Subject: Carrying robot for greenhouse aisles

Hello,

We are a start-up that helps strawberry growers at harvest. We need a low, flat-topped battery robot cart that carries crates between the benches, which pickers now do by hand. The first carts must reach growers this season. After that we expect 30 a year, at a middle price.

The deck carries 100 kg: two field crates of 520 x 365 mm side by side, or our picking module, with the weight centred up to 150 mm above the deck. Crates are filled one after the other, so one end may carry 50 kg alone. Please keep the deck below 450 mm.

Aisles are 750 mm clear, and the cart must turn round on a 1.5 m headland. Hoses lie on the ground, so leave 70 mm under the body. Ruts of 15 mm under one wheel must not cost it its grip. It should do 1.2 m/s on the level, and climb and hold on short 15° ramps. Cart and load share a platform lift rated at 200 kg.

A working day is 12 hours, with 12 hours to recharge. Our site assessment covers 24 V and 400 W of drive power. The module draws 24 V at 3 A in bursts, from a socket on the cart.

People will steer it by joystick, let it follow them, or send it along a taught route, so it must sense people all round, with crates on. The emergency stop must be within reach beside a loaded deck, take a 200 N slap, and stay stopped until someone restarts the cart on purpose. If it dies in an aisle, one person must be able to push it out.

Expect damp air, fertiliser, drips and splashes, but no hosing.

We know you as a small sheet-metal and machine shop. There is no money for moulds or press tools, and one fitter should build each cart with hand tools.

The designer's answer:

**What the greenhouse asks**

I allow 75 kg for the cart, so 175 kg loaded. On a 15° ramp the pull is 175 x 9.81 x sin 15° = 444 N; with an assumed 57 N of rolling loss it is 500 N. For strength I let one axle carry everything: 175 x 9.81 / 2 = 858 N a wheel.

**1. The crates set the deck**

Two crates need 730 x 520 mm, so the deck is 750 x 550. It is 1.5 mm polished stainless sheet with folded edges, over 25 mm aluminium bars that are notched into each other where they cross. If all 100 kg stood over the front crate, 183 mm from the middle, each long rail would press 490 x 183 / 135 = 665 N on the cross rail. Over a 165 mm arm that is 110 N m, or about 70 MPa at the bolt well, against some 240 MPa yield.

On a 15° ramp a crate needs 0.27 friction to stay, which wet polished sheet may not give. So two stops of folded 3 mm stainless sheet stand 25 mm above the deck at each end, 758 mm from those at the other. In a hard stop the brakes' 671 N and the rolling loss make 100 kg press (671 + 57) x 100 / 175 = 416 N on one pair. At the top edge that is 208 x 48 = 10 N m a stop, or 148 MPa at its screw holes, against 205. It bends about 0.7 mm, and the button posts stand 12 mm further out than the stops, so the crates stay off them. Flush with the deck, the posts would catch the crates 4 mm before the stops do. These figures hold for crates that already lie against the stops. With 758 - 730 = 28 mm of play and 0.2 friction, crates slide first, while the cart under them slows at (728 - 196) / 75 = 7.1 m/s², and strike at sqrt(2 x (7.1 - 1.96) x 0.028) = 0.54 m/s. With the cart's 75 kg giving way, that blow brings 0.5 x (100 x 75 / 175) x 0.54² = 6.2 J, while a pair yields at about 576 N and 1 mm, or 0.3 J. Unless the crates soak up most of it, the stops bend. A soft facing that fills the play, or stronger stops, must be worked out before release, then tested. Two screws from below free each stop where a flat deck is wanted.

**2. Two driven wheels in front, two castors behind**

- A steered axle loses on the headland. With this 555 mm wheelbase and 45° of lock, the front corner sweeps a circle of about 2.2 m.
- Four driven wheels would turn in place, but scrub the soil and double the gearheads, brakes and drivers.
- Two driven wheels steer by their speed difference. A castor pointing outward sweeps 558 + 116 = 674 mm radius, and the rear button post, set fully aside, 685 mm.

The axle lies 225 mm ahead of the deck's middle, so a lone front crate's centre lies 42 mm behind it, and 225 - (379 - 182.5) = 28.5 mm once the crate has slid against the front end stops. The lug tyres are 280 x 90 and end flush with the deck.

**3. A rocking beam for the ruts**

Four wheels on a rigid body stand on three in a rut. Springs would let the deck and the sensors lean under an off-centre load. Instead the castors are bolted under one aluminium beam that rocks ±2.9° on a 12 mm pin and stops against the upper floor. A 15 mm rut under a drive wheel asks 1.9° over the 460 mm track. Under a castor it asks up to asin(15 / 350) = 2.5°, with both castor wheels swung inward.

**4. Torque for the ramp, within 400 W**

The ramp needs 500 x 0.14 / 2 = 35 N m a wheel. A gearless hub motor would have to make all of that itself. A 200 W motor through 47:1 at 85% gives 0.64 x 47 x 0.85 = 26 N m rated and 46 peak, so the climb is a short-time duty. At 400 W it runs at 400 x 0.85 / 500 = 0.7 m/s. On the level, 4,100 rpm gives 87 rpm at the wheel, 1.28 m/s on the full tyre radius. A loaded tyre rolls a little slower; it may lose 6% before the cart falls below 1.2 m/s, where 50:1 would leave it nothing.

The gearhead is flat and lies backwards, with the motor 118 mm behind the axle. Gearhead, motor, brake and encoder take 58 + 70 + 23 + 13 = 164 mm of each side's 175, which leaves 22 mm between the two encoders. With the pan off, encoder, brake and motor come off while the gearhead stays in place.

Each spring-applied brake holds 1 N m x 47 = 47 N m at the wheel; parking on the ramp asks 31. Going down, the load returns up to 444 x 1.28 = 568 W, less losses. A full battery refuses this, so a brake chopper burns it.

**5. Wheel loads stay off the gearhead's bearings**

Two sealed 6205 bearings in a housing outside the wall carry the wheel. Their centres are only 19 mm apart, because the unit has only 51 mm between wall and hub. The outer one takes 858 x 39.5 / 19 = 1.8 kN. A sideways skid at 0.8 friction adds 96 N m / 19 mm = 5.1 kN. The sum of 6.9 kN lies under the 7.8 kN static rating, without much to spare. A lip seal and an O-ring keep mud out.

**6. A folded box instead of a welded frame**

A welded tube frame needs a jig, straightening and paint, and then covers as well. Here two 3 mm stainless side plates with inward flanges are both frame and screw land. Four aluminium bars, the floors, the lid and the panels close the box. Nuts clinched into the sheet let the fitter work from outside. Fenders and corners are printed in ASA, since their curves would need moulds or press tools otherwise.

**7. A slit to see through**

Sensors on top of the deck would be hidden by crates, and bumper switches only feel contact. Two 270° laser scanners look out at 340 mm, between the lid at 327 and the deck's edge at 370. The deck stands on four posts in a diamond. Seen from either scanner, posts and shrouds stay within 36° of the line to the other, inside its 45° blind half-angle.

**8. Stopping, restarting and pushing**

A button stands on a post at each end of the deck, 95 mm above it. With the front one alone, someone behind a loaded deck would have to reach 798 mm across the crates. The posts can move in 28 mm steps to 56 mm either side of the middle, between the end stops. Both leads meet in a splice box under the deck, which puts the buttons in series. One contact of each drops the motor contactor and the other the brakes. A latch keeps both without current, so the brakes stay on, until the key is turned to start. For a dead cart, one knob behind the left door pulls both brakes free through cables and locks; switches on the levers then prevent driving.

**9. Power and leads**

A 24 V, 40 Ah lithium iron phosphate pack weighs 10 kg. Lead-acid of that capacity weighs some 25 kg and would bring cart and load near the lift's limit. The pack hangs low between drives and castors. The leads from the rear to the boards run along the middle. Grommets line their holes in sheet, and no lead crosses a turning joint. On the interface board, only leads of equal voltage, fuse and pin use share a plug type.

**Making 30 a year**

- Sheet: laser and press brake, with open bends and no welds. Large edges are deburred by hand.
- Bars: sawn, milled where they need it, drilled and tapped.
- Bearing housings, shafts and hubs: turned, with holes milled; the shafts are hardened at the seal and ground.
- Fenders, rear corners, deck corner caps, grips, stop housings and scanner collars: printed ASA, with melted-in inserts or trapped nuts where a thread is needed.
- Bought: wheels, castors, gearmotors, brakes, bearings, scanners, battery, drivers, computer and switches.
- Fitted where the parts are made: clinched nuts and standoffs, bearings and bushes with a small press, inserts with a hot iron. The fitter gets the bearing units ready to bolt on.

**Building and servicing**

1. Build each side plate on the bench with its gearmotor and bearing unit.
2. Join the sides with the cross bars, pan and upper floor; add the switches.
3. Hang the castor beam on its pin, then the battery in its carrier.
4. Slide in the electronics plate from the front.
5. Fit side bays, covers, fenders, rear corners and wheels.
6. Close the ends, then fit the lid with its scanners.
7. Stand the four posts with their shrouds on the lid, then bolt on the deck with its stop posts and end stops.

Four bolts free the deck, and 0.5 m of slack in the stop lead lets it be set aside. The electronics plate slides out forward once deck, lid and both front panels are off and its leads and release cables are undone.

**Check against the brief**

- Two crates: met, they fit the deck between its end stops. Crates that slide against the stops in a hard stop can bend them, so facing or stops must change first. 100 kg: to be tested; I estimate 140 MPa in the side plates in a skid, against 205.
- One end loaded alone: missed. It stands, as its centre stays between the axles, but a hard stop with only the front crate full can lift the castors. The drive axle and the nose around it must move forward and the brakes get weaker until the castors stay down, on the ramp too; to be worked out within the 1.5 m headland, at some cost in grip, and with enough brake above the 31 N m of parking to stop a full cart going down. To be tested.
- Deck below 450 mm: met, 391.
- 750 mm aisle: met; 550 running straight, 664 with both castors swung out.
- 1.5 m headland: met as drawn, 1.37 m, which the rear button post sets; to be checked again with the axle moved, as that can widen the circle.
- 70 mm under the body: met on level ground, 82.
- 15 mm ruts under one wheel: met, at most 2.5° of 2.9°.
- 1.2 m/s: not shown yet; 1.28 m/s on the full tyre radius leaves 6% for a loaded tyre, whose rolling radius is to be measured. If it loses more, the gearhead needs a lower ratio.
- 15° ramp: missed until axle and brakes are changed, though motor torque, for short climbs, and brake torque suffice. Grip, on which climbing and holding both depend, is to be tested: with both crates full I estimate 0.73 friction nose first, but 0.36 in reverse; with only the rear crate full, reverse needs about 0.5 and nose first still more. Going down nose first with the load forward, an emergency stop could overturn it until axle and brakes are changed. In reverse it could slide down instead, needing the grip of a nose-first climb, so the control must read the slope and keep the nose downhill both ways. It must also cap the motors' pull, since their 46 N m peak could lift the castors on a climb in reverse with the load forward. The cap must leave the 35 N m of a full climb, so its value is to be worked out with the axle.
- 200 kg lift: 175 expected, to be weighed.
- 24 V and 400 W: met as rated power, 2 x 200 W.
- 12 h day: to be tested; 960 Wh allows 80 W on average, and the module alone draws 72 W in its bursts.
- Recharge: met with a 4 A charger, 40 Ah / 4 A = 10 h.
- Module socket: met, 24 V at 3 A.
- Sensing all round: the view is met; joystick, following and taught routes are to be tested.
- Stop: in reach from the front, the sides and behind. The restart lock and the 200 N slap are to be tested.
- Pushing by hand: to be tested.
- Splashes: to be tested; the sponge seals are only lightly squeezed.
- Damp air and fertiliser: open; bare aluminium bars touch stainless sheet, and some screws are only zinc-plated. Their coatings are to be chosen before release and tried in fertiliser.
- No moulds or press tools: met.
- Hand tools only: met for the fitter, as clinched nuts, bearings and inserts go in where the parts are made, before the fitter's turn.
- Middle price: not costed.
- First carts this season: to be confirmed with the suppliers of the bought parts.

One trade-off remains: the battery comes out downward, with the cart on blocks. A firm stand for the cart and a jack for the pack must be delivered with it, so neither falls on a hand; they aren't in the model yet.

The model that follows doesn't have the moved axle, the weaker brakes, the faced or stronger end stops and the coatings yet. It can't be released before they and the ramp control are in.

design.py (build123d, millimetres) builds the pieces and their assembly, and ends with product, the parts list, where each made piece names the folder of its shop programs. Part 1 of 4:

FILE: design.py
"""Two-wheel-drive greenhouse carrier: a flat deck for 100 kg on two geared lug wheels and two castors.

The front is -y and the robot's left is +x. Sheets and covers are drawn in the chassis' frame; a side is LEFT or RIGHT.
"""

import math

from build123d import *


LEFT, RIGHT = SIDES = (1, -1)
UP, DOWN, FRONT, REAR, OUT, IN = (0, 0, 1), (0, 0, -1), (0, -1, 0), (0, 1, 0), (1, 0, 0), (-1, 0, 0)
RISING = (Align.CENTER, Align.CENTER, Align.MIN)
HANGING = (Align.CENTER, Align.CENTER, Align.MAX)

# Sheet and threads
SKIN, PLATE = 1.5, 3
BEND_R = {SKIN: 1.5, PLATE: 4}
SKIN_FOLD, PLATE_FOLD = SKIN + BEND_R[SKIN], PLATE + BEND_R[PLATE]
SEAM = 0.3  # between neighbouring covers
PITCH = {2.5: 0.45, 3: 0.5, 4: 0.7, 5: 0.8, 6: 1, 8: 1.25}
CLEAR = {2.5: 2.7, 3: 3.4, 4: 4.5, 5: 5.5, 6: 6.6, 8: 9}
TAP_DRILL = {3: 2.5, 4: 3.3, 5: 4.2, 6: 5, 8: 6.8}
CLINCH_HOLE, CLINCH_BODY = {4: 5.4, 5: 6.4, 6: 8.7}, {4: (7.9, 2), 5: (8.7, 2), 6: (11, 4)}  # self-clinching nuts: hole; diameter and height
INSERT_L, WASHER_T = 8, 0.8

# Deck
HALF_W, HALF_L, DECK_TOP, DECK_EDGE, DECK_R = 275, 375, 391, 21, 30
DECK_BOTTOM, DECK_UNDER = DECK_TOP - DECK_EDGE, DECK_TOP - SKIN
RAIL, RAIL_X, RAIL_Y, RAIL_RELIEF, RAIL_THREAD = 25, 165, 135, 2, 15  # long and cross rails under the deck
END_RAIL, POST = 20, 20  # square bar behind the end lips, and for the posts
SHIM_D, SHIM_BORE, SHIM = 12, 6, 0.5  # DIN 988, picked from 0.1 to 1 to fill the room between frame and lip
RAIL_BOTTOM, END_BOTTOM, RAIL_MID = DECK_UNDER - RAIL, DECK_UNDER - END_RAIL, DECK_UNDER - END_RAIL / 2
LONG_REACH, CROSS_REACH, END_REACH = HALF_L - SKIN - SHIM - END_RAIL, HALF_W - SKIN - SHIM, RAIL_X + RAIL / 2
END_RAIL_Y = LONG_REACH + END_RAIL / 2
LAP, LAP_PLAY, LEAD_HOLE = 15, 0.5, 7
BOLT_WELL_D, BOLT_WELL = 11, 7  # counterbore for an M6 cap screw
SINK_D, SINK_HOLE = 9, 7  # countersink for ISO 10642 M4; the cone runs on into the piece below
CAP_HOLES = [(20, -23), (-12, 20)]  # from the centre of the deck's corner
CAP_SLOT = (26, 22, 10)
GRIP_X, GRIP_L, GRIP_W, GRIP_PITCH, GRIP_BLOCK = 247, 56, 20, 80, (32, 96)

# Body
CORE_X, SIDE_BAY = 178, 90
BODY_X = CORE_X + SIDE_BAY + SKIN
BODY_TOP, SKIRT_Z, SEAM_Z = 327, 198, 227
LID_UNDER = BODY_TOP - SKIN
CHIN_Y, CHIN_TOP, CLEARANCE = -312, 182, 82
PAN_Z, PAN_LIP, BOX_REAR = 85, 20, -50  # floor of the drive box
FLANGE, SCREW_X = 30, 164
PANEL_RETURN = 22  # top flange of the front and rear panels
POST_H = RAIL_BOTTOM - BODY_TOP
SHROUD_TAB, SHROUD_NOSE = 24, 13
BAR_W, BAR_H, BAR_REBATE, BAR_THREAD = 20, 35, (28, 8), 18  # cross bars under the lid and over the castor beam
BRACKET_W, BRACKET_LEG, BRACKET_ARM = 30, 35, 45
BRACKET_HOLES, BRACKET_PITCH, BRACKET_DROP = (16, 37), 15, 25

# Fenders
WALL = 4
FENDER_R, FENDER_END, FENDER_EDGE, FENDER_SCREW_Y = 88, -73, 1.5, -328
ARCH_R, ARCH_BLEND, ARCH_FOOT = 155, 60, -19  # the arch falls at 45 degrees to its foot
ARCH_TOE, ARCH_TRIM = 212, 48  # the arch's edge rises outward from its toe
ARCH_KNEE = SKIRT_Z + ARCH_FOOT - FENDER_END
BOLT_SEAT_X, RIB_W, HEAD_WELL = CORE_X + 73, 18, 10  # ribs for the long screws

# Rear corners, side bays and their doors
CORNER_R, CORNER_START = 55, 318
BAY_END, NOTCH_Z = 205, 265
TUB_REAR = BAY_END - 1
DOOR_Y, DOOR_L, DOOR_GAP, HINGE_Z, HINGE_PITCH = 92, 200, 1, 308, 148
LATCH_Z, TUB_LIP, TUB_WALL_TOP = 212, 25, 268
LATCH_D, LATCH_L, LATCH_SPINDLE, LATCH_SQUARE, LATCH_WING, LATCH_NOTCH = 8, 4.5, 5, 3.5, 16, 13  # quarter-turn latch, and its way through the tub's lip
PAWL_L, PAWL_W, PAWL_T, PAWL_LAP = 17, 9, 1.5, 8
DRAIN_D, DRAIN_Y, DRAIN_PITCH, DRAIN_COUNT = 4.5, 15, 50, 4  # in the left tub's floor
CONTROL_NOTCH = (40, 17)  # in the left tub's wall: width, and depth under a control's axis
HINGE_L, HINGE_W, HINGE_T, KNUCKLE, HINGE_HOLES = 30, 26, 1, 4, (16, 18)
RIVET_D, RIVET_HOLE = 3, 3.1

# Stop post
STOP_W, STOP_H, STOP_R, STOP_WALL, STOP_FLOOR, STOP_PITCH = 64, 90, 6, 3, 12, 46
STOP_GAP = 16  # between deck and post, so that crates meet the end stops and not the post
STOP_Y, STOP_TOP = -HALF_L - STOP_GAP - STOP_W / 2, END_BOTTOM + STOP_H + SKIN
STOP_NUT_DROP, STOP_DUCT, STOP_LEAD = 6.4, (12, 14, 20), (37, 25)  # nut traps and the lead's way
BUTTON_D, BUTTON_RISE, BUTTON_TRAVEL, PANEL_HOLE = 40, 25, 4, 22.3
BEZEL_D, BUTTON_NECK_D, BUTTON_NECK = 35, 25, 15
FOOT_W, FOOT_REACH, FOOT_T, FOOT_ROWS = 56, STOP_GAP + 45, 5, (STOP_GAP + 9, STOP_GAP + 37)  # the plate under the post, and its screws ahead of the deck
STATIONS, STATION_PITCH, STATION_THREAD = 12, 28, 13  # posts and end stops screw to any two neighbours under either end rail
END_STOP_X, END_STOP_W, END_STOP_GAP, END_STOP_RISE = 5 * STATION_PITCH, 56, 4, 25  # the gap clears the lip screws' heads
SPLICE, SPLICE_AT = (40, 50, 22), (30, -60)  # the box under the deck that joins both buttons' leads

# Drive wheels. Places along the axle are distances from the robot's middle.
AXLE_Y, TYRE_D, TYRE_W, TRACK = -225, 280, 90, 460
AXLE_Z = TYRE_D / 2
GROOVES, GROOVE_W, CENTRE_RIB = 36, 5, 16
RIM_D, BEAD_D, RIM_W, RIM_T, WHEEL_PCD = 160, 127, 68, 2.5, 92  # rim and hub
HUB_X, HUB_L, HUB_D, HUB_FLANGE_D, HUB_FLANGE = 229, 14, 72, 108, 8
HUB_PCD, HUB_SCREW_COUNT, HUB_PILOT = 40, 8, 20

# Watertight bearing unit
SHAFT_D, SHAFT_HEAD, SHAFT_X, SHAFT_END = 25, 52, 119, HUB_X + HUB_L
SLIDE_FIT, PRESS_FIT, HOUSING_FIT = -0.03, 0.01, 0.015  # f6 and k5 on the shaft; H7 in the housing, where the outer rings slide
BEARING_D, BEARING_W, BEARING_X, SPACER_L, SPACER_D, SPACER_BORE = 52, 15, 183, 4, 32, 25.2  # 6205
OUTER_SPACER_D, OUTER_SPACER_BORE, OUTER_SPACER_L = BEARING_D - 0.1, 46, SPACER_L - 0.05  # the shorter of the two, so no preload is locked in
OUTER_BEARING_X = BEARING_X + BEARING_W + SPACER_L
SHOULDER_X = OUTER_BEARING_X + BEARING_W
SEAL_D, SEAL_OD, SEAL_W, SEAL_SEAT = 30, 47, 7, 8  # DIN 3760 AS
RELIEF_W, RELIEF_DEPTH = 2, 0.3  # at each ground shoulder
KEY_W, KEY_H, KEY_SHAFT, KEY_HUB = 8, 7, 4, 3.3  # DIN 6885 A
KEY_X, KEY_L = 146, 40
HOUSING_D, HOUSING_L, HOUSING_FLANGE_D, HOUSING_FLANGE, HOUSING_PCD = 66, 50, 104, 10, 84
SPIGOT_D, SPIGOT_L, THROAT_D = 60, 2.5, 32
ORING_D, ORING_CORD, ORING_GROOVE = 66, 2, (2.5, 1.55)

# Circlips DIN 472 52 x 2 and DIN 471 25 x 1.2
BORE_CLIP_SLOT, SHAFT_CLIP_SLOT = 2.15, 1.3
BORE_CLIP_T = 2  # ring thickness
BORE_CLIP_LUG = 6.7  # height of the lugs, across the ring
BORE_CLIP_B = 4.7  # ring's width opposite the gap
BORE_CLIP_HOLE = 2.5  # plier holes
BORE_CLIP_GROOVE = 55  # groove diameter
BORE_CLIP_GAP = 7.6  # gap between the lugs, fitted
SHAFT_CLIP_T = 1.2  # ring thickness
SHAFT_CLIP_LUG = 4.4  # height of the lugs, across the ring
SHAFT_CLIP_B = 3  # ring's width opposite the gap
SHAFT_CLIP_HOLE = 2  # plier holes
SHAFT_CLIP_WIDE = 4  # width of a lug, along the ring
SHAFT_CLIP_GROOVE = 23.9  # groove diameter
SHAFT_CLIP_GAP = 4.2  # gap between the lugs, fitted

# Gearmotor
GEAR_X, GEAR_W, GEAR_T = CORE_X - PLATE, 90, 58
GEAR_STAGES = [(79, 21), (56, 16), (50, 14)]  # pitch diameters of wheel and pinion, from the output back
GEAR_AXES = [sum(sum(stage) / 2 for stage in GEAR_STAGES[:k]) for k in range(4)]
GEAR_LAYERS, GEAR_FACE = (-19, -29.5, -40), 9.5
GEAR_TAIL, GEAR_PILOT_D, GEAR_PILOT_L = (60, 145), BEARING_D + SLIDE_FIT, 4.5  # the pilot centres it in the bearings' own bore
MOTOR_X, MOTOR_Y = GEAR_X - GEAR_T, AXLE_Y + GEAR_AXES[3]
MOTOR_L, MOTOR_D, MOTOR_FLANGE, MOTOR_PCD, MOTOR_PILOT, MOTOR_SHAFT, MOTOR_TAIL = 70, 88, 10, 104, 50, 10, 10
BRAKE_X, BRAKE_D, BRAKE_L, BRAKE_PCD, BRAKE_DISC, BRAKE_PLATE = MOTOR_X - MOTOR_L, 76, 23, 66, 4, 3
BRAKE_HOLE, BRAKE_SLEEVE, BRAKE_THREAD, BRAKE_HUB, BRAKE_HUB_L = 4.3, 7, 13, 18, 14
BRAKE_KEY, BRAKE_KEY_L, BRAKE_KEY_SHAFT, BRAKE_KEY_HUB = 3, 12, 1.8, 1.4  # DIN 6885 A
ENCODER_X, ENCODER_D, ENCODER_L, ENCODER_BASE, ENCODER_HUB = BRAKE_X - BRAKE_L, 36, 13, 1.5, 16  # 22 between the two: with the pan off, encoder, brake and motor come off in place

# Hand release: a knob in the left bay pulls both brakes' levers through Bowden cables
LEVER_R, LEVER_W, LEVER_T, LEVER_RING, LEVER_DEPTH, LEVER_SWITCH = 53, 10, 2.5, (24, 54), 19.5, (12, 8, 8)
LEVER_X, LEVER_Y = BRAKE_X - LEVER_DEPTH, MOTOR_Y - LEVER_R
RELEASE_Y, RELEASE_Z, RELEASE_L, RELEASE_STEM, RELEASE_GRIP, RELEASE_TRAVEL = 135, 268, 50, 14, 36, 22
WIRE_D, SHEATH_D, SHEATH_PITCH, ADJUSTER_L, ADJUSTER_HEAD = 1.5, 5, 8, 14, 14

# Castors and their beam
CASTOR_X, CASTOR_Y, CASTOR_H, CASTOR_TRAIL, CASTOR_D, CASTOR_W = 216, 289, 210, 41, 150, 38
CASTOR_PLATE, CASTOR_PLATE_T, CASTOR_HOLES, CASTOR_RACE, CASTOR_CORE, CASTOR_AXLE = 108, 4, 84, 80, 124, 12
BEAM_W, BEAM_H, BEAM_BOSS, BEAM_END, BEAM_RELIEF = 110, 25, 30, 190, 6  # its top is relieved between boss and ends, and stops on the upper floor
ROCK, ROCK_ROOM = 2.9, 17  # it rocks so that both drive wheels keep their load; the room over its ends
PIVOT_Z, PIVOT_D, PIVOT_L, PIVOT_PLAY, PIVOT_LEAD_IN = CASTOR_H + BEAM_H / 2, 12, 150, 0.2, 0.5
BUSH_D, BUSH_L, BUSH_FLANGE_D, BUSH_FLANGE, BUSH_FIT = 14, 15, 20, 1, 0.06  # its bore is E10 once pressed in
BLOCK_T, BLOCK_PITCH, BLOCK_THREAD = 20, 36, 16  # the pin lies in the battery hanger and in this block
BLOCK_Y = CASTOR_Y + BEAM_W / 2 + BUSH_FLANGE + PIVOT_PLAY + BLOCK_T / 2
FLOOR_Z = CASTOR_H + BEAM_H + 3
SEAT_Z = FLOOR_Z + SKIN

# Battery and its carrier
BATTERY, BATTERY_Y, PAD_T = (260, 240, 140), 76, 2
BATTERY_Z, BATTERY_REAR = PAN_Z + PLATE + PAD_T, BATTERY_Y + BATTERY[1] / 2
CARRIER_X, CARRIER_WINDOW, CARRIER_WALL, CARRIER_LIP = 136, (220, 195), 155, 110
TONGUE_END, TONGUE_ROOT, TONGUE_TIP = 242, 76, 55
HANGER_W, HANGER_T, HANGER_THREAD, HANGER_Y = 60, 25, 18, CASTOR_Y - BEAM_W / 2 - BUSH_FLANGE
BUFFER_H, BUFFER_Z, BUFFER_T = 30, 190, HANGER_Y - HANGER_T - BATTERY_REAR
STRAP_Y, STRAP_Z, STRAP_W, STRAP_T = 105, 143, 25, 1.2
TERMINAL_Z, MINUS_Y, PLUS_Y, BOOT_D = 220, 18, 58, 14
PACK_PLUG_Y, PACK_PLUG_Z, PACK_PLUG_D, PACK_PLUG_L, PACK_PLUG_ARM = 160, 212, 24, 30, 40  # reached by hand from under the right bay
PACK_FLANGE, PACK_THREAD = 2, 10

# Scanners and their brackets
SCANNER_Y, SCANNER_D, SCANNER_BASE, SCANNER_H, SCANNER_TOP, SCAN_Z = 260, 66, 62, 70, 350, 340
SCANNER_Z, SCANNER_HOLES = SCANNER_TOP - SCANNER_H, 40
HAT_X, HAT_FLANGE, HAT_L, COLLAR_T, COLLAR_HOLES = 39, 24, 62, 3, (104, 44)
GASKET_T, GASKET_SQUEEZE, GASKET_GRIP = 2, 0.4, 0.6  # under the collar; its bore is this much smaller than the scanner's head
COLLAR_Z = BODY_TOP + GASKET_T - GASKET_SQUEEZE - SCANNER_Z

# Sponge seals at their free sizes
LID_SEAL, LID_BEAD = (32, 10), (6, 1.2)  # behind each end panel, reaching under the lid
SEAM_SEAL, SEAL_SQUEEZE = (15, 5), 1.2
CORNER_SEAL, SLOT_SEAL, BAR_SEAL = (6, 11, 12), (6, 12, 39), (6, 12, 10.5)  # cut from one strip

# Electrics
TRAY_X, TRAY_FRONT, TRAY_REAR, TRAY_Z, TRAY_BRACKETS = 146, -364, -58, 203, (-335, -85)
TRAY_TOP, STANDOFF_D, STANDOFF_L, PCB = TRAY_Z + PLATE, 4.2, 12, 1.6
BOARD_Z = TRAY_Z + STANDOFF_L
DRIVER_X, DRIVER_Y, DRIVER, DRIVER_HOLES, DRIVER_BASE = 80, -135, (90, 130, 36), (74, 120), 4
DRIVER_PLUGS = {"motor": -45, "encoder": -20, "link": 10, "power": 45}
DRIVER_TOP = TRAY_TOP + DRIVER[2] + 10
COMPUTER_AT, COMPUTER, COMPUTER_HOLES = (-92, -322), (85, 56), (58, 49)  # the holes' middle; Raspberry Pi outline
BOARD_AT, BOARD, BOARD_HOLES = (68, -313), (120, 90), (110, 80)
IMU_AT, IMU, IMU_HOLES, IMU_PLUG = (0, -222), (40, 40), (32, 32), (0, -14)
PLUG_H, BOARD_HOLE = 12, 3.2
JST = {"VH": (3.96, 1.7, 3.9, 8.5, PLUG_H), "XH": (2.5, 1, 4.9, 5.8, PLUG_H), "PH": (2, 0.75, 3.9, 4.5, 8)}  # pitch, hole, width beyond the pins, depth, mated height
KEY_WAY = {"VH3": 2}  # JST B2P3-VH: the header has no pin in this way and the plug is blanked there, so it won't go on the supply's header
PLUG_NAMES = {"VH2": "Power plug", "VH3": "Outlet plug", "XH2": "Two-way plug", "XH3": "Three-way plug", "XH4": "Four-way plug", "XH5": "Five-way plug",
              "XH6": "Six-way plug", "XH8": "Eight-way plug", "PH2": "Speaker plug", "PH3": "Start plug", "PH4": "Bus plug", "PH6": "Five-volt plug",
              "PH5": "Sensor plug"}
PLUGS = {  # on the interface board: kind, x, y, turn; only leads of the same voltage, fuse and pin-out share a kind
    "supply": ("VH2", 44, 34, 0), "outlet": ("VH3", 32, 34, 0), "coil": ("XH2", 20.5, 34, 0), "left brake": ("XH4", 9, 34, 0),
    "right brake": ("XH4", -5, 34, 0), "stop": ("XH5", -20, 34, 0), "rear scanner": ("XH3", -34, 34, 0), "front scanner": ("XH3", -45.5, 34, 0),
    "usb": ("PH6", 42, -34, 0), "computer": ("XH6", 23, -34, 0), "speaker": ("PH2", 8, -34, 0), "left driver": ("PH4", -3, -34, 0),
    "right driver": ("PH4", -15, -34, 0), "attitude": ("PH5", -29, -34, 0), "start": ("PH3", -42, -34, 0), "link": ("XH8", -52, 0, 90)}
CHOPPER_AT, CHOPPER, CHOPPER_HOLES = (-10, -229.5), (50, 125, 30), (20, 111)  # on the pan, which takes its heat
KEY_Y, KEY_Z = 30, 270  # 38 from the door's jamb and hinge line, for the fingers
SWITCH_Z, SOCKET_Z, CHARGE_Y, OUTLET_Y, USB_Y, SOCKET_HOLE = 288, 292, 70, 100, 162, 20.2
SOCKET_D, SOCKET_FRONT, SOCKET_REAR = 20, 13, 13.5  # GX20, from the panel's back
BAY_X, BAY_FLOOR = CORE_X + SIDE_BAY / 2, SKIRT_Z + SKIN
FUSE_Y, CONTACTOR_Y, UNIT_BASE, UNIT_THREAD = 76, 156, 12, 10
STUD_TOP, CONTACTOR_TOP = TERMINAL_Z + 18, BAY_FLOOR + 62
RECEIVER_Z, RECEIVER_H, AERIAL_D, AERIAL_L = 284, 14, 8, 55  # the aerial stands out of the steel bay, over the castor beam
SPEAKER_AT, SPEAKER, SPEAKER_HOLES, SPEAKER_H, SOUND_WAY = (-90, CASTOR_Y), 66, 53, 33, 50
SADDLE_Y, SADDLE = (-20, 100), (50, 34)
SMALL_GROMMET, LARGE_GROMMET, GROMMET_LIP = (20, 15, 25), (38, 30, 44), 0.8  # hole, bore, flange; the leads' lugs and plugs pass the bore
BATTERY_LEAD_D, STOP_LEAD_D, MEMBRANE = 5.5, 4, 0.8  # the outside walls' grommets are split and close on their lead, or have a slit membrane


def seat(at, facing):
    """Where a screw's head bears or a fitting sits: z points out of the work."""
    return Location(Plane(at, z_dir=facing))


def seats(spots, facing):
    return [seat(at, facing) for at in spots]


def both(spots, facing):
    """The seats of the left side, then their mirror images on the right."""
    return [seat((side * x, y, z), (side * facing[0], *facing[1:])) for side in SIDES for x, y, z in spots]


def grid(x, y, z, across, along):
    return [(x + i * across / 2, y + j * along / 2, z) for i in (1, -1) for j in (-1, 1)]


def ring(pcd, count, z, start=0):
    return [Pos(0, 0, z) * spot for spot in PolarLocations(pcd / 2, count, start).local_locations]


def on_axle(x, back=0):
    """A place on each side's axle, or behind it, with z outward."""
    return [Location((side * x, AXLE_Y + back, AXLE_Z), (0, side * 90, 0)) for side in SIDES]


def inward(x, back=0):
    return [place * Rot(0, 180, 0) for place in on_axle(x, back)]


def each(places, spots):
    return [place * spot for place in places for spot in spots]


def sunk(places, depth, flip=False):
    """Places so far below the seats, facing the other way if flipped."""
    return [place * Location((0, 0, -depth), (180 * flip, 0, 0)) for place in places]


def behind(*sets):
    """Where the nuts of these (seats, grip) sit, those of the left side first."""
    return sorted((place for places, grip in sets for place in sunk(places, grip, True)), key=lambda place: place.position.X < 0)


def half(items, side):
    return items[: len(items) // 2] if side == LEFT else items[len(items) // 2 :]


# Places of the pieces that repeat
POSTS = [Location((x, y, BODY_TOP), (0, 0, turn)) for x, y, turn in ((0, -RAIL_Y, 0), (0, RAIL_Y, 0), (RAIL_X, 0, 0), (-RAIL_X, 0, 0))]
ENDS = [Rot(0, 0, 0), Rot(0, 0, 180)]
CAPS = {side: [end * Pos(side * (HALF_W - DECK_R), HALF_L - DECK_R, DECK_BOTTOM) for end in ENDS] for side in SIDES}
GRIPS = [Pos(side * GRIP_X, 0, DECK_BOTTOM) for side in SIDES]
END_RAILS = [end * Pos(0, -END_RAIL_Y, DECK_UNDER) for end in ENDS]
STOP_AT = Pos(0, STOP_Y, END_BOTTOM)
BUTTON_AT = Pos(0, STOP_Y, STOP_TOP)
STOP_POSTS, STOP_BUTTONS = each(ENDS, [STOP_AT]), each(ENDS, [BUTTON_AT])
END_STOPS = each(ENDS, [Pos(side * END_STOP_X, 0, 0) for side in SIDES])
SCANNERS = [end * Pos(0, -SCANNER_Y, SCANNER_Z) for end in ENDS]
CASTORS = [Pos(side * CASTOR_X, CASTOR_Y, CASTOR_H) for side in SIDES]
CASTOR_WHEELS = [Location((side * CASTOR_X, CASTOR_Y + CASTOR_TRAIL, CASTOR_D / 2), (0, 90, 0)) for side in SIDES]
BEAM_BARS = [Location((0, y, SEAT_Z), (180, 0, 0)) for y in (HANGER_Y - HANGER_T / 2, BLOCK_Y)]
CROSS_BARS = [Pos(0, y, LID_UNDER) for y in (-RAIL_Y, RAIL_Y)] + BEAM_BARS
BUSHES = [seat((0, CASTOR_Y + way * BEAM_W / 2, PIVOT_Z), (0, way, 0)) for way in (-1, 1)]
HANGER_BORE, BLOCK_BORE = seat((0, HANGER_Y, PIVOT_Z), REAR), seat((0, BLOCK_Y + BLOCK_T / 2, PIVOT_Z), REAR)
FENDER_BRACKETS = [Location((side * CORE_X, FENDER_SCREW_Y, BODY_TOP - WALL), (0, 0, 90 - side * 90)) for side in SIDES]
TRAY_HANGERS = [Location(Plane((side * GEAR_X, y, TRAY_Z - PLATE), (-side, 0, 0), DOWN)) for side in SIDES for y in TRAY_BRACKETS]
DOORS = [Location(Plane((side * BODY_X, DOOR_Y, HINGE_Z), (0, side, 0), (side, 0, 0))) for side in SIDES]
HINGES = each(DOORS, [Pos(way * HINGE_PITCH / 2, 0, 0) for way in (-1, 1)])
LATCHES = each(DOORS, [Pos(0, LATCH_Z - HINGE_Z, 0)])
DRIVERS = [Pos(side * DRIVER_X, DRIVER_Y, TRAY_TOP) for side in SIDES]
GEAR_KEYS = each(on_axle(KEY_X), [Location(Plane((0, SHAFT_D / 2 - KEY_SHAFT, 0), UP, REAR))])
BRAKE_KEYS = each(inward(BRAKE_X - BRAKE_HUB_L / 2, GEAR_AXES[3]), [Location(Plane((0, MOTOR_TAIL / 2 - BRAKE_KEY_SHAFT, 0), UP, REAR))])
KEY_AT, CHARGE_AT, OUTLET_AT, USB_AT, RELEASE_AT = (
    Location((CORE_X, y, z), (0, 90, 0)) for y, z in ((KEY_Y, KEY_Z), (CHARGE_Y, SOCKET_Z), (OUTLET_Y, SOCKET_Z), (USB_Y, SWITCH_Z), (RELEASE_Y, RELEASE_Z)))
PACK_PLUG_AT = Location(Plane((-BATTERY[0] / 2, PACK_PLUG_Y, PACK_PLUG_Z), FRONT, IN))
MINUS_AT, FUSE_AT, CONTACTOR_AT = (Pos(-BAY_X, y, BAY_FLOOR) for y in (MINUS_Y, FUSE_Y, CONTACTOR_Y))
RECEIVER_AT = Location(Plane((BAY_X, TUB_REAR - SKIN, RECEIVER_Z), OUT, FRONT))

# Screws of the deck
LIP_SCREWS = each(ENDS, both([(RAIL_X, -HALF_L, RAIL_MID)], FRONT))
FLUSH_SCREWS = both([(HALF_W, y, RAIL_MID) for y in (-RAIL_Y, RAIL_Y)], OUT)
LONG_RAIL_ENDS, CROSS_RAIL_ENDS = (both([(reach, 0, -END_RAIL / 2)], OUT) for reach in (LONG_REACH, HALF_W))
END_RAIL_HOLES = both([(RAIL_X, -END_RAIL / 2, -END_RAIL / 2)], FRONT)
STATION_THREADS = seats([((k - (STATIONS - 1) / 2) * STATION_PITCH, 0, -END_RAIL) for k in range(STATIONS)], DOWN)
LEAD_WAYS = both([(STOP_LEAD[0], -RAIL / 2, -END_RAIL / 2)], FRONT)
LAP_SCREWS = seats(grid(0, 0, DECK_TOP, 2 * RAIL_X, 2 * RAIL_Y), UP)
CAP_SCREWS = [place * Pos(side * x, y, DECK_EDGE) for side in SIDES for place in CAPS[side] for x, y in CAP_HOLES]
GRIP_SCREWS = each(GRIPS, [Pos(0, way * GRIP_PITCH / 2, DECK_EDGE) for way in (-1, 1)])
DECK_BOLTS = each(POSTS, [Pos(0, 0, DECK_UNDER - BOLT_WELL - BODY_TOP)])
POST_THREAD = [seat((0, -POST / 2, POST_H / 2), FRONT)]
SHROUD_HOLES = seats([(x, y - POST / 2 - SKIN, BODY_TOP + POST_H / 2) for x, y in ((-RAIL_X, 0), (0, -RAIL_Y), (RAIL_X, 0))], FRONT)
STOP_SCREWS = seats(grid(0, STOP_Y, STOP_TOP, STOP_PITCH, STOP_PITCH), UP)
STOP_FEET = both([(STATION_PITCH / 2, -HALF_L - ahead, END_BOTTOM - FOOT_T) for ahead in FOOT_ROWS], DOWN)
STATION_SCREWS = both([(STATION_PITCH / 2, -END_RAIL_Y, END_BOTTOM - FOOT_T)], DOWN)
END_STOP_SEATS = both([(STATION_PITCH / 2, -END_RAIL_Y, END_BOTTOM - PLATE)], DOWN)

# Screws of the body
LID_SCREWS = both([(SCREW_X, y, BODY_TOP) for y in (-310, -100, 100, 310)], UP)
FRONT_SCREWS = both([(SCREW_X, -HALF_L, z) for z in (308, 261)], FRONT)
CHIN_SCREWS = both([(SCREW_X, -HALF_L, 214)], FRONT)
SILL_SCREWS = seats([(x, CHIN_Y, 94.5) for x in (-SCREW_X, 0, SCREW_X)], FRONT)
REAR_SCREWS = both([(SCREW_X, HALF_L, z) for z in (308, 276, 244)], REAR)
PAN_SCREWS = both([(SCREW_X, y, PAN_Z) for y in (-285, -180, -75)], DOWN)
FLOOR_SCREWS = both([(SCREW_X, y, FLOOR_Z) for y in (-25, 85, 195)], DOWN)
BAR_ENDS = both([(CORE_X, 0, z - BAR_H) for z in (5.5, 16.5)], OUT)
BAR_HOLES = both([(BLOCK_PITCH / 2, 0, -BAR_H)], DOWN)
BAR_SCREWS = [place for side in SIDES for place in each(CROSS_BARS, half(BAR_ENDS, side))]
BRACKET_SEATS = seats([(PLATE, way * BRACKET_PITCH / 2, -BRACKET_DROP) for way in (-1, 1)], OUT)
FENDER_SCREWS = each(FENDER_BRACKETS, [Pos(BRACKET_HOLES[0], 0, WALL)])
FENDER_BOLTS = both([(BOLT_SEAT_X, y, 300) for y in (-300, -92)], OUT)
CORNER_BOLTS = both([(BOLT_SEAT_X, 340, 308)], OUT)
CORNER_SCREWS = both([(GEAR_X, 340, 286)], IN)
COVER_SPOTS = [(-34, 306), (-34, 257), (230, 298), (275, 298)]
COVER_STANDOFFS, COVER_SCREWS = (both([(x, y, z) for y, z in COVER_SPOTS], OUT) for x in (CORE_X, BODY_X))
TUB_SCREWS = both([(CORE_X + SKIN, y, 258) for y in (0, 95, 182)], OUT)
COVER_RIVETS, DOOR_RIVETS = (each(HINGES, [Pos(way * HINGE_HOLES[1] / 2, leaf * HINGE_HOLES[0] / 2, HINGE_T) for way in (-1, 1)]) for leaf in (1, -1))

# Screws of the running gear
HOUSING_HOLES, WHEEL_HOLES = ring(HOUSING_PCD, 4, HOUSING_FLANGE, 45), ring(WHEEL_PCD, 4, HUB_FLANGE, 45)
HUB_HOLES = ring(HUB_PCD, HUB_SCREW_COUNT, HUB_L, 22.5)
SHAFT_HOLES = each([Pos(0, 0, HUB_X - SHAFT_X)], HUB_HOLES)
HOUSING_BOLTS = each(on_axle(CORE_X), HOUSING_HOLES)
TAIL_BOLTS = each(on_axle(CORE_X, GEAR_TAIL[1]), [Pos(way * GEAR_TAIL[0] / 2, 0, 0) for way in (-1, 1)])
MOTOR_SCREWS = each(inward(MOTOR_X, GEAR_AXES[3]), ring(MOTOR_PCD, 4, MOTOR_FLANGE, 45))
BRAKE_SCREWS = each(inward(ENCODER_X, GEAR_AXES[3]), ring(BRAKE_PCD, 3, ENCODER_BASE, 90))
ENCODER_SEAT = seat((ENCODER_HUB / 2, 0, 3.5), OUT)
WHEEL_BOLTS = each(on_axle(HUB_X + 2 * RIM_T), WHEEL_HOLES)
HUB_SCREWS = each(on_axle(HUB_X), HUB_HOLES)
CASTOR_SEAT_Z = CASTOR_H - CASTOR_PLATE_T
INNER_CASTOR_BOLTS, OUTER_CASTOR_BOLTS = (
    both([(CASTOR_X + way * CASTOR_HOLES / 2, CASTOR_Y + end * CASTOR_HOLES / 2, CASTOR_SEAT_Z) for end in (-1, 1)], DOWN) for way in (-1, 1))
HANGER_SCREWS, BLOCK_SCREWS = (each([bar], BAR_HOLES) for bar in BEAM_BARS)
PIVOT_SCREW = seat((0, BLOCK_Y, CASTOR_H), DOWN)
CARRIER_SCREWS = both([(SCREW_X - 2, BOX_REAR + SKIN + PLATE, z) for z in (125, 180)], REAR)
TONGUE_SCREWS = seats(grid(0, HANGER_Y - HANGER_T / 2, PAN_Z, 32, 13), DOWN)
BUFFER_SCREWS = both([(15, HANGER_Y, BUFFER_Z)], REAR)

# Screws and grommets of the electrics
TRAY_SCREWS = each(TRAY_HANGERS, [seat((BRACKET_HOLES[1], 0, -2 * PLATE), DOWN)])
DRIVER_SCREWS = each(DRIVERS, seats(grid(0, 0, DRIVER_BASE, *DRIVER_HOLES), UP))
BOARD_SCREWS = seats(grid(*BOARD_AT, BOARD_Z + PCB, *BOARD_HOLES) + grid(*IMU_AT, BOARD_Z + PCB, *IMU_HOLES), UP)
COMPUTER_SCREWS = seats(grid(*COMPUTER_AT, BOARD_Z + PCB, *COMPUTER_HOLES), UP)
SCANNER_SEATS = seats(grid(0, 0, -PLATE, SCANNER_HOLES, SCANNER_HOLES), DOWN)
COLLAR_SEATS = seats(grid(0, 0, COLLAR_Z + COLLAR_T, *COLLAR_HOLES), UP)
UNIT_SEATS = seats([(way * 20, 0, -SKIN) for way in (-1, 1)], DOWN)
CHOPPER_SEATS = seats(grid(0, 0, -SKIN, *CHOPPER_HOLES), DOWN)
CHOPPER_SCREWS = each([Pos(*CHOPPER_AT, PAN_Z + SKIN)], CHOPPER_SEATS)
ADJUSTER_NUTS = both([(LEVER_X, LEVER_Y, TRAY_TOP)], UP)
SPEAKER_SCREWS = seats(grid(*SPEAKER_AT, FLOOR_Z, SPEAKER_HOLES, SPEAKER_HOLES), DOWN)
DRIVE_WAY, LID_WAY, LOOP = (DRIVER_X - 10, -232), (STOP_LEAD[0], -70), (70, 60)  # the stop lead has 0.5 m of slack in the diamond
LEFT_WAY, PLUS_WAY, MINUS_WAY = 189, 100, 50
DRIVE_GROMMETS = both([(*DRIVE_WAY, TRAY_TOP)], UP)
OUTLET_GROMMET = seat((BAY_X, TUB_REAR - SKIN, 229), FRONT)  # a plugged-in lead leaves here with the door shut, away from the tyre
DRAINS = seats([(BAY_X, DRAIN_Y + k * DRAIN_PITCH, BAY_FLOOR) for k in range(DRAIN_COUNT)], UP)
SIDE_GROMMETS = [seat((CORE_X, LEFT_WAY, SWITCH_Z), OUT), *seats([(-CORE_X, y, SWITCH_Z) for y in (MINUS_WAY, PLUS_WAY)], IN)]
BATTERY_GROMMETS = seats([(-CORE_X - SKIN, y, TERMINAL_Z) for y in (MINUS_Y, PLUS_Y)], IN)
LID_GROMMET = seat((*LID_WAY, BODY_TOP), UP)

# Self-clinching nuts behind every screw that ends in sheet
PLATE_NUTS = behind(
    (LID_SCREWS + FRONT_SCREWS + CHIN_SCREWS + REAR_SCREWS + PAN_SCREWS + FLOOR_SCREWS + TUB_SCREWS, SKIN + PLATE), (CARRIER_SCREWS, SKIN + 2 * PLATE),
    (each(FENDER_BRACKETS + TRAY_HANGERS, BRACKET_SEATS), 2 * PLATE), (FENDER_BOLTS + CORNER_BOLTS, BOLT_SEAT_X - GEAR_X), (COVER_STANDOFFS, PLATE))
FRAME_NUTS = behind((DECK_BOLTS[2:], DECK_UNDER - BOLT_WELL - LID_UNDER + PLATE))
BRACKET_NUTS = sunk(FENDER_SCREWS, WALL + PLATE, True) + sunk(TRAY_SCREWS, 2 * PLATE, True)
DRIVER_NUTS = sunk(DRIVER_SCREWS, DRIVER_BASE + PLATE, True)
COLLAR_NUTS = sunk(COLLAR_SEATS, COLLAR_T + GASKET_T - GASKET_SQUEEZE + SKIN + PLATE, True)
SILL_NUTS = sunk(SILL_SCREWS, 2 * SKIN, True)

# Places of the seals
SEAL_X, FLOOR_END = GEAR_X - CORNER_SEAL[0] / 2, HALF_L - SKIN - PLATE - SEAM
SEAM_SEALS = [  # behind the front seam, behind the upper floor's rear edge, under its front edge; stuck on by their backs at z = 0
    Location(Plane((0, SKIN - HALF_L, SEAM_Z), OUT, REAR)), Location(Plane((0, HALF_L - SKIN, FLOOR_Z), OUT, FRONT)),
    Location(Plane((0, BOX_REAR + SKIN - SEAL_SQUEEZE + SEAM_SEAL[0] / 2, FLOOR_Z), OUT, DOWN))]
CORNER_SEALS = [  # these three kinds stop the side plates' bend reliefs
    Pos(side * SEAL_X, y, PAN_Z + SKIN - SEAL_SQUEEZE) for side in SIDES for y in (CHIN_Y + SKIN + 1 + CORNER_SEAL[1] / 2, BOX_REAR - CORNER_SEAL[1] / 2)]
SLOT_SEALS = [Pos(side * SEAL_X, BOX_REAR - SLOT_SEAL[1] / 2, SEAT_Z + 9.5 - SLOT_SEAL[2]) for side in SIDES]
BAR_SEALS = [Pos(side * SEAL_X, BLOCK_Y + 2, SEAT_Z - SEAL_SQUEEZE) for side in SIDES]


# ---------------------------------------------------------------- features


def across(axis, at):
    """The plane square to an axis, with coordinates (y, z), (x, z) or (x, y), and the way along that axis."""
    return {"x": (Plane.YZ.offset(at), OUT), "y": (Plane.XZ.offset(-at), REAR), "z": (Plane.XY.offset(at), UP)}[axis]


def outline(points, radii=None):
    """A polygon whose corners are rounded by one radius each; 0 leaves a corner sharp."""
    with BuildSketch() as sketch:
        area = sum(a[0] * b[1] - a[1] * b[0] for a, b in zip(points, [*points[1:], points[0]]))
        Polygon(*(points if area > 0 else points[::-1]), align=None)
        for point, radius in zip(points, radii or ()):
            if radius:
                fillet(sketch.vertices().sort_by_distance((*point, 0))[0], radius)
    return sketch.sketch


def prism(axis, sketch, start, end, mode=Mode.ADD):
    plane, way = across(axis, min(start, end))
    extrude(plane * sketch, amount=abs(end - start), dir=way, mode=mode)


def block(x, y, z, mode=Mode.ADD):
    """A box between two values on each axis."""
    with Locations(tuple(sum(span) / 2 for span in (x, y, z))):
        Box(*(abs(b - a) for a, b in (x, y, z)), mode=mode)


def folded(axis, path, t, start, end):
    """Sheet of thickness t, bent along axis at each corner of path; path is the face that is outside at the first bend."""
    points = [Vector(*p) for p in path]
    ways = [(b - a).normalized() for a, b in zip(points, points[1:])]
    turns = [math.copysign(1, a.cross(b).Z) for a, b in zip(ways, ways[1:])]
    normals = [Vector(-way.Y, way.X) * turns[0] for way in ways]
    mitres = [normals[0], *((a + b) / (1 + a.dot(b)) for a, b in zip(normals, normals[1:])), normals[-1]]
    back = [tuple(p + m * t)[:2] for p, m in zip(points, mitres)]
    face_r = [0, *(BEND_R[t] + t * (turn == turns[0]) for turn in turns), 0]
    back_r = [0, *(BEND_R[t] + t * (turn != turns[0]) for turn in turns), 0]
    prism(axis, outline([*path, *back[::-1]], face_r + back_r[::-1]), start, end)


def turned(profile, radii=None, mode=Mode.ADD):
    """A body of revolution about z from (radius, z) points."""
    revolve(Plane.XZ * outline(profile, radii), Axis.Z, mode=mode)


def rod(d, low, high, mode=Mode.ADD):
    with Locations((0, 0, (low + high) / 2)):
        Cylinder(d / 2, abs(high - low), mode=mode)


def bore(places, d, depth, start=0):
    """Holes from start to depth below each seat."""
    with Locations(*[place * Pos(0, 0, -start) for place in places]):
        Cylinder(d / 2, depth - start, align=HANGING, mode=Mode.SUBTRACT)


def tapped(places, d, depth, start=0):
    """Blind threads; the drill goes three pitches further."""
    core, floor = TAP_DRILL[d] / 2, depth + 3 * PITCH[d]
    bore(places, d, depth, start)
    bore(places, 2 * core, floor, start)
    with Locations(*[place * Pos(0, 0, -floor) for place in places]):
        Cone(0, core, 0.6 * core, align=HANGING, mode=Mode.SUBTRACT)


def countersunk(places):
    with Locations(*places):
        Cone(0, SINK_D / 2, SINK_D / 2, align=HANGING, mode=Mode.SUBTRACT)


# ---------------------------------------------------------------- deck


def make_deck():
    x, y = HALF_W - DECK_R, HALF_L - DECK_R
    with BuildPart() as deck:
        with BuildSketch(Plane.XY.offset(DECK_UNDER)):
            RectangleRounded(2 * (HALF_W - SKIN_FOLD), 2 * (HALF_L - SKIN_FOLD), DECK_R - SKIN_FOLD)
            with GridLocations(2 * GRIP_X, 0, 2, 1):
                SlotOverall(GRIP_L, GRIP_W, rotation=90, mode=Mode.SUBTRACT)
        extrude(amount=SKIN)
        for way in (-1, 1):
            folded("x", [(way * (HALF_L - 8), DECK_TOP), (way * HALF_L, DECK_TOP), (way * HALF_L, DECK_BOTTOM)], SKIN, -x, x)
            folded("y", [(way * (HALF_W - 8), DECK_TOP), (way * HALF_W, DECK_TOP), (way * HALF_W, DECK_BOTTOM)], SKIN, -y, y)
        bore(LIP_SCREWS, CLEAR[5], SKIN)
        bore(DECK_BOLTS, BOLT_WELL_D, 0, -BOLT_WELL - SKIN)
        bore(LAP_SCREWS + CAP_SCREWS + GRIP_SCREWS + FLUSH_SCREWS, SINK_HOLE, SKIN)
        countersunk(LAP_SCREWS + CAP_SCREWS + GRIP_SCREWS + FLUSH_SCREWS)
    return deck.part


def deck_rail(reach, lap, heights):
    """A rail along x with its top at z = 0, notched between the heights where it crosses the others, and bored for a deck bolt."""
    with BuildPart() as rail:
        Box(2 * reach, RAIL, RAIL, align=HANGING)
        for x in (-lap, lap):
            block((x - (RAIL + LAP_PLAY) / 2, x + (RAIL + LAP_PLAY) / 2), (-RAIL, RAIL), heights, Mode.SUBTRACT)
        bore([Location()], CLEAR[6], RAIL)
        bore([Location()], BOLT_WELL_D, BOLT_WELL)
    return rail.part


def make_long_rail():
    laps = both([(RAIL_Y, 0, SKIN)], UP)
    with BuildPart() as rail:
        add(deck_rail(LONG_REACH, RAIL_Y, (-RAIL, -LAP)))
        bore(laps, CLEAR[4], RAIL)
        countersunk(laps)
        tapped(LONG_RAIL_ENDS, 5, RAIL_THREAD)
    return rail.part


def make_cross_rail():
    with BuildPart() as rail:
        add(deck_rail(CROSS_REACH, RAIL_X, (-LAP, 0)))
        with GridLocations(2 * CROSS_REACH, 0, 2, 1):
            Box(2 * RAIL_RELIEF, RAIL, 2 * RAIL_RELIEF, mode=Mode.SUBTRACT)  # clears the bend of the deck's lip
        bore(both([(RAIL_X, 0, 0)], UP), 4, RAIL)
        bore(LEAD_WAYS, LEAD_HOLE, RAIL)
        tapped(CROSS_RAIL_ENDS, 4, RAIL_THREAD, SKIN + SHIM)
        countersunk(CROSS_RAIL_ENDS)
    return rail.part


def make_end_rail():
    """Lies behind the deck's lip, across the ends of the long rails, and carries a stop post and two end stops; its top is z = 0."""
    with BuildPart() as rail:
        Box(2 * END_REACH, END_RAIL, END_RAIL, align=HANGING)
        with Locations((0, -END_RAIL / 2, 0)):
            Box(2 * END_REACH, 2 * RAIL_RELIEF, 2 * RAIL_RELIEF, mode=Mode.SUBTRACT)  # clears the bend of the deck's lip
        bore(END_RAIL_HOLES, CLEAR[5], END_RAIL)
        tapped(STATION_THREADS, 5, STATION_THREAD)
    return rail.part


def corner_cap(side):
    behind, (long_hole, short_hole) = DECK_R - SKIN_FOLD, CAP_HOLES
    far, near = long_hole[1] - 9, short_hole[0] - 9
    holes = seats([(x, y, DECK_EDGE) for x, y in CAP_HOLES], UP)
    with BuildPart() as cap:
        with BuildSketch():
            Circle(DECK_R)
            with Locations((SEAM, SEAM)):
                Rectangle(DECK_R, DECK_R, align=Align.MIN, mode=Mode.INTERSECT)
            add(outline([(behind, 5), (behind, far), (12, far), (near, 12), (near, behind), (5, behind)], [0, 2, 3, 3, 2]))
        extrude(amount=DECK_EDGE - SKIN)
        with Locations(Rot(0, 0, -45) * Pos(0, DECK_R, DECK_EDGE / 2 - 0.5)):
            Box(*CAP_SLOT, mode=Mode.SUBTRACT)
        bore(holes, CLEAR[4], DECK_EDGE)
        bore(holes, 5, DECK_EDGE, DECK_EDGE - INSERT_L)
        countersunk(holes)
        if side == RIGHT:
            mirror(about=Plane.YZ, mode=Mode.REPLACE)
    return cap.part


def make_corner_cap_a():
    return corner_cap(LEFT)


def make_corner_cap_b():
    return corner_cap(RIGHT)


def make_grip():
    holes = seats([(0, way * GRIP_PITCH / 2, DECK_EDGE) for way in (-1, 1)], UP)
    with BuildPart() as grip:
        with BuildSketch():
            RectangleRounded(*GRIP_BLOCK, 10)
            SlotOverall(GRIP_L - 1, GRIP_W - 1, rotation=90, mode=Mode.SUBTRACT)
        extrude(amount=DECK_EDGE - SKIN)
        chamfer(grip.edges().group_by(Axis.Z)[0], 1)
        bore(holes, CLEAR[4], DECK_EDGE)
        bore(holes, 5, DECK_EDGE, DECK_EDGE - INSERT_L)
        countersunk(holes)
    return grip.part


def make_post():
    with BuildPart() as post:
        Box(POST, POST, POST_H, align=RISING)
        rod(CLEAR[6], 0, POST_H, Mode.SUBTRACT)
        bore(POST_THREAD, 4, POST)
    return post.part


def make_shroud():
    """Half of the diamond between the posts; its walls lie in the scanners' blind sectors."""
    tab, nose, tip = -POST / 2, -RAIL_Y - POST / 2, RAIL_X + POST / 2
    path = [(tip, tab), (tip - SHROUD_TAB, tab), (SHROUD_NOSE, nose)]
    with BuildPart() as shroud:
        folded("z", path + [(-x, y) for x, y in path[::-1]], SKIN, BODY_TOP + SEAM, RAIL_BOTTOM - SEAM)
        bore(SHROUD_HOLES, CLEAR[4], SKIN)
    return shroud.part

def make_stop_housing():
    corner, (lead_x, lead_y) = STOP_PITCH / 2, STOP_LEAD
    with BuildPart() as housing:
        with BuildSketch():
            RectangleRounded(STOP_W, STOP_W, STOP_R)
        extrude(amount=STOP_H)
        duct = [(STOP_W / 2 - 2, 0), (STOP_W / 2 + STOP_DUCT[0], 0), (STOP_W / 2 + STOP_DUCT[0], STOP_DUCT[2] + 5), (STOP_W / 2 - 2, STOP_DUCT[2] + 5)]
        prism("y", outline(duct, [0, 0, 11]), lead_y - STOP_DUCT[1] / 2, lead_y + STOP_DUCT[1] / 2)
        with BuildSketch(Plane.XY.offset(STOP_FLOOR)) as room:
            Rectangle(STOP_W - 2 * STOP_WALL, STOP_PITCH - 12)
            Rectangle(STOP_PITCH - 12, STOP_W - 2 * STOP_WALL)
            fillet(room.vertices(), 2)
        extrude(amount=STOP_H, mode=Mode.SUBTRACT)
        way = [(10, STOP_FLOOR), (lead_x - 7, STOP_FLOOR), (lead_x - 4, 0), (lead_x + 4, 0), (lead_x + 4, STOP_DUCT[2] + 2), (10, STOP_DUCT[2] + 2)]
        prism("y", outline(way, [0, 0, 0, 0, 9]), lead_y - 4, lead_y + 4, Mode.SUBTRACT)  # the lead leaves downward
        bore([STOP_AT.inverse() * place for place in STOP_SCREWS], CLEAR[3], 14)
        for x, y, z in grid(0, 0, STOP_H - STOP_NUT_DROP, STOP_PITCH, STOP_PITCH):
            block((x - 2.9, x + 2.9), (math.copysign(corner - 3.4, y), math.copysign(STOP_W, y)), (z - SEAM, z + 2.4), Mode.SUBTRACT)  # nut trap
        bore([STOP_AT.inverse() * place for place in STOP_FEET], 6, FOOT_T + INSERT_L + 1.5)
    return housing.part


def make_stop_cap():
    with BuildPart() as cap:
        with BuildSketch():
            RectangleRounded(STOP_W, STOP_W, STOP_R)
            Circle(PANEL_HOLE / 2, mode=Mode.SUBTRACT)
            with GridLocations(STOP_PITCH, STOP_PITCH, 2, 2):
                Circle(CLEAR[3] / 2, mode=Mode.SUBTRACT)
        extrude(amount=-SKIN)
    return cap.part


def make_stop_foot():
    with BuildPart() as foot:
        with BuildSketch(Plane.XY.offset(END_BOTTOM)):
            with Locations((0, -LONG_REACH)):
                RectangleRounded(FOOT_W, FOOT_REACH + HALF_L - LONG_REACH, 4, align=(Align.CENTER, Align.MAX))
        extrude(amount=-FOOT_T)
        bore(STOP_FEET + STATION_SCREWS, CLEAR[5], FOOT_T)
    return foot.part


def make_end_stop():
    """Keeps the crates on the deck; its foot lies under an end rail."""
    low, wall = END_BOTTOM - PLATE, -HALF_L - END_STOP_GAP - PLATE
    with BuildPart() as stop:
        folded("x", [(-LONG_REACH - 1, low), (wall, low), (wall, DECK_TOP + END_STOP_RISE)], PLATE, -END_STOP_W / 2, END_STOP_W / 2)
        fillet(stop.edges().filter_by(Axis.Y).group_by(Axis.Z)[-1], 8)
        bore(END_STOP_SEATS, CLEAR[5], PLATE)
    return stop.part


# ---------------------------------------------------------------- chassis


def side_plate(side):
    """The web that carries a drive, with six flanges turned inward."""
    end, top, low = HALF_L - SKIN, LID_UNDER, PAN_Z + SKIN
    toe, tip, fold = CHIN_Y + SKIN + 0.5, CORE_X - FLANGE, PLATE_FOLD
    x, web, step = side * CORE_X, end - fold, HALF_L - 19
    with BuildPart() as plate:
        edge = [(-web, top - fold), (web, top - fold), (web, SEAM_Z + 4), (step, SEAM_Z + 4), (step, SEAT_Z + fold), (BOX_REAR - fold, SEAT_Z + fold),
                (BOX_REAR - fold, low + fold), (toe, low + fold), (toe, CHIN_TOP + 2), (-web, SKIRT_Z)]
        prism("x", outline(edge), x, side * GEAR_X)
        for axis, at, way, span in (("y", top, -1, (LID_SEAL[0] - end, end - LID_SEAL[0])), ("y", low, 1, (toe + 10, BOX_REAR - fold - 3)),
                                    ("y", SEAT_Z, 1, (BOX_REAR - SKIN, step - 4)), ("z", -end, 1, (SKIRT_Z + 4, top - fold - 3)),
                                    ("z", end, -1, (SEAM_Z + 7, top - fold - 3)), ("z", BOX_REAR, -1, (low + fold + 3, SEAT_Z - 28))):
            folded(axis, [(x, at + way * (fold + 3)), (x, at), (side * tip, at)], PLATE, *span)
        bore([half(on_axle(CORE_X), side)[0]], SPIGOT_D + 0.3, PLATE)
        bore(half(HOUSING_BOLTS, side), CLEAR[8], HOUSING_FLANGE + PLATE)
        bore(half(TAIL_BOLTS, side), CLEAR[8], PLATE)
        bore(half(BAR_SCREWS, side) + half(CORNER_SCREWS, side), CLEAR[5], PLATE)
        bore(half(PLATE_NUTS, side), CLINCH_HOLE[5], PLATE)
        bore(half(FRAME_NUTS, side), CLINCH_HOLE[6], PLATE)
        bore(SIDE_GROMMETS[:1] if side == LEFT else SIDE_GROMMETS[1:], SMALL_GROMMET[0], PLATE)
        if side == LEFT:
            bore([KEY_AT, USB_AT, RELEASE_AT], PANEL_HOLE, PLATE)
            bore([CHARGE_AT, OUTLET_AT], SOCKET_HOLE, PLATE)
    return plate.part


def make_left_side_plate():
    return side_plate(LEFT)


def make_right_side_plate():
    return side_plate(RIGHT)


def make_cross_bar():
    """Carries a deck post or, upside down, one end of the beam's pin; its top is z = 0, its ends pass the side plates' flanges."""
    with BuildPart() as bar:
        Box(2 * GEAR_X, BAR_W, BAR_H, align=HANGING)
        with GridLocations(2 * GEAR_X, 0, 2, 1):
            Box(2 * BAR_REBATE[0], BAR_W, 2 * BAR_REBATE[1], mode=Mode.SUBTRACT)
        tapped([Location()], 6, BAR_THREAD)
        tapped(BAR_ENDS, 5, BAR_THREAD)
        bore(BAR_HOLES, CLEAR[6], BAR_H)
    return bar.part


def make_floor_pan():
    front, rear, x = CHIN_Y + SKIN, BOX_REAR + SKIN, GEAR_X - SEAM
    with BuildPart() as pan:
        folded("x", [(front, PAN_Z + PAN_LIP), (front, PAN_Z), (rear, PAN_Z), (rear, FLOOR_Z + 1)], SKIN, -x, x)
        bore(PAN_SCREWS, CLEAR[5], SKIN)
        bore(CARRIER_SCREWS, CLEAR[5], PLATE + SKIN)
        bore(CHOPPER_SCREWS, CLEAR[4], SKIN)
        bore(SILL_NUTS, CLINCH_HOLE[5], SKIN)
    return pan.part


def make_upper_floor():
    x, front = GEAR_X - SEAM, BOX_REAR + SKIN + SEAM
    with BuildPart() as floor:
        prism("z", outline([(-x, FLOOR_END), (x, FLOOR_END), (x, front), (-x, front)], [BEND_R[PLATE]] * 2), FLOOR_Z, SEAT_Z)
        bore(FLOOR_SCREWS, CLEAR[5], SKIN)
        bore(HANGER_SCREWS + BLOCK_SCREWS, CLEAR[6], BAR_H + SKIN)
        bore(SPEAKER_SCREWS, CLEAR[4], SKIN)
        sound = [Pos(*SPEAKER_AT, SEAT_Z) * spot for spot in (Location(), *ring(22, 6, 0), *ring(44, 12, 0))]
        bore(sound, 6.5, SKIN)
    return floor.part


def make_lid():
    y = HALF_L - PANEL_RETURN - SEAM
    with BuildPart() as lid:
        block((-CORE_X, CORE_X), (-y, y), (LID_UNDER, BODY_TOP))
        bore(LID_SCREWS, CLEAR[5], SKIN)
        bore(POSTS, CLEAR[6], SKIN)
        bore(each(SCANNERS, [Pos(0, 0, SCANNER_H)]), SCANNER_D + 2, SCANNER_H)
        bore(each(SCANNERS, COLLAR_SEATS), CLEAR[4], COLLAR_T + GASKET_T + SKIN)
        bore([LID_GROMMET], SMALL_GROMMET[0], SKIN)
    return lid.part


def end_panel(way, screws):
    with BuildPart() as panel:
        folded("x", [(way * (HALF_L - PANEL_RETURN), BODY_TOP), (way * HALF_L, BODY_TOP), (way * HALF_L, SEAM_Z + SEAM)], SKIN, -CORE_X, CORE_X)
        bore(screws, CLEAR[5], SKIN)
    return panel.part


def make_front_panel():
    return end_panel(-1, FRONT_SCREWS)


def make_rear_panel():
    return end_panel(1, REAR_SCREWS)


def make_chin_panel():
    with BuildPart() as panel:
        folded("x", [(-HALF_L, SEAM_Z - SEAM), (-HALF_L, SKIRT_Z), (CHIN_Y, CHIN_TOP), (CHIN_Y, CLEARANCE)], SKIN, -CORE_X, CORE_X)
        bore(CHIN_SCREWS + SILL_SCREWS, CLEAR[5], SKIN)
    return panel.part


def make_angle_bracket():
    """Its leg lies against x = 0 and its arm under z = 0."""
    with BuildPart() as bracket:
        folded("y", [(0, -BRACKET_LEG), (0, 0), (BRACKET_ARM, 0)], PLATE, -BRACKET_W / 2, BRACKET_W / 2)
        bore(BRACKET_SEATS, CLEAR[5], PLATE)
        bore([Pos(x, 0, 0) for x in BRACKET_HOLES], CLINCH_HOLE[5], PLATE)
    return bracket.part


def pivot_bore(mouth, d, depth):
    """A reamed bore with its lead-in."""
    bore([mouth], d, depth)
    with Locations(mouth):
        Cone(d / 2, d / 2 + PIVOT_LEAD_IN, PIVOT_LEAD_IN, align=HANGING, mode=Mode.SUBTRACT)


def make_castor_beam():
    top, sides = CASTOR_H + BEAM_H, (CASTOR_Y - BEAM_W / 2, CASTOR_Y + BEAM_W / 2)
    with BuildPart() as beam:
        block((-HALF_W, HALF_W), sides, (CASTOR_H, top))
        for side in SIDES:
            block((side * BEAM_BOSS, side * BEAM_END), sides, (top - BEAM_RELIEF, top), Mode.SUBTRACT)
        bore(INNER_CASTOR_BOLTS + OUTER_CASTOR_BOLTS, 8, CASTOR_PLATE_T + BEAM_H)
        bore([Pos(*SPEAKER_AT, top)], SOUND_WAY, BEAM_H)  # under the speaker
        for mouth in BUSHES:
            pivot_bore(mouth, BUSH_D, BEAM_W / 2)
    return beam.part
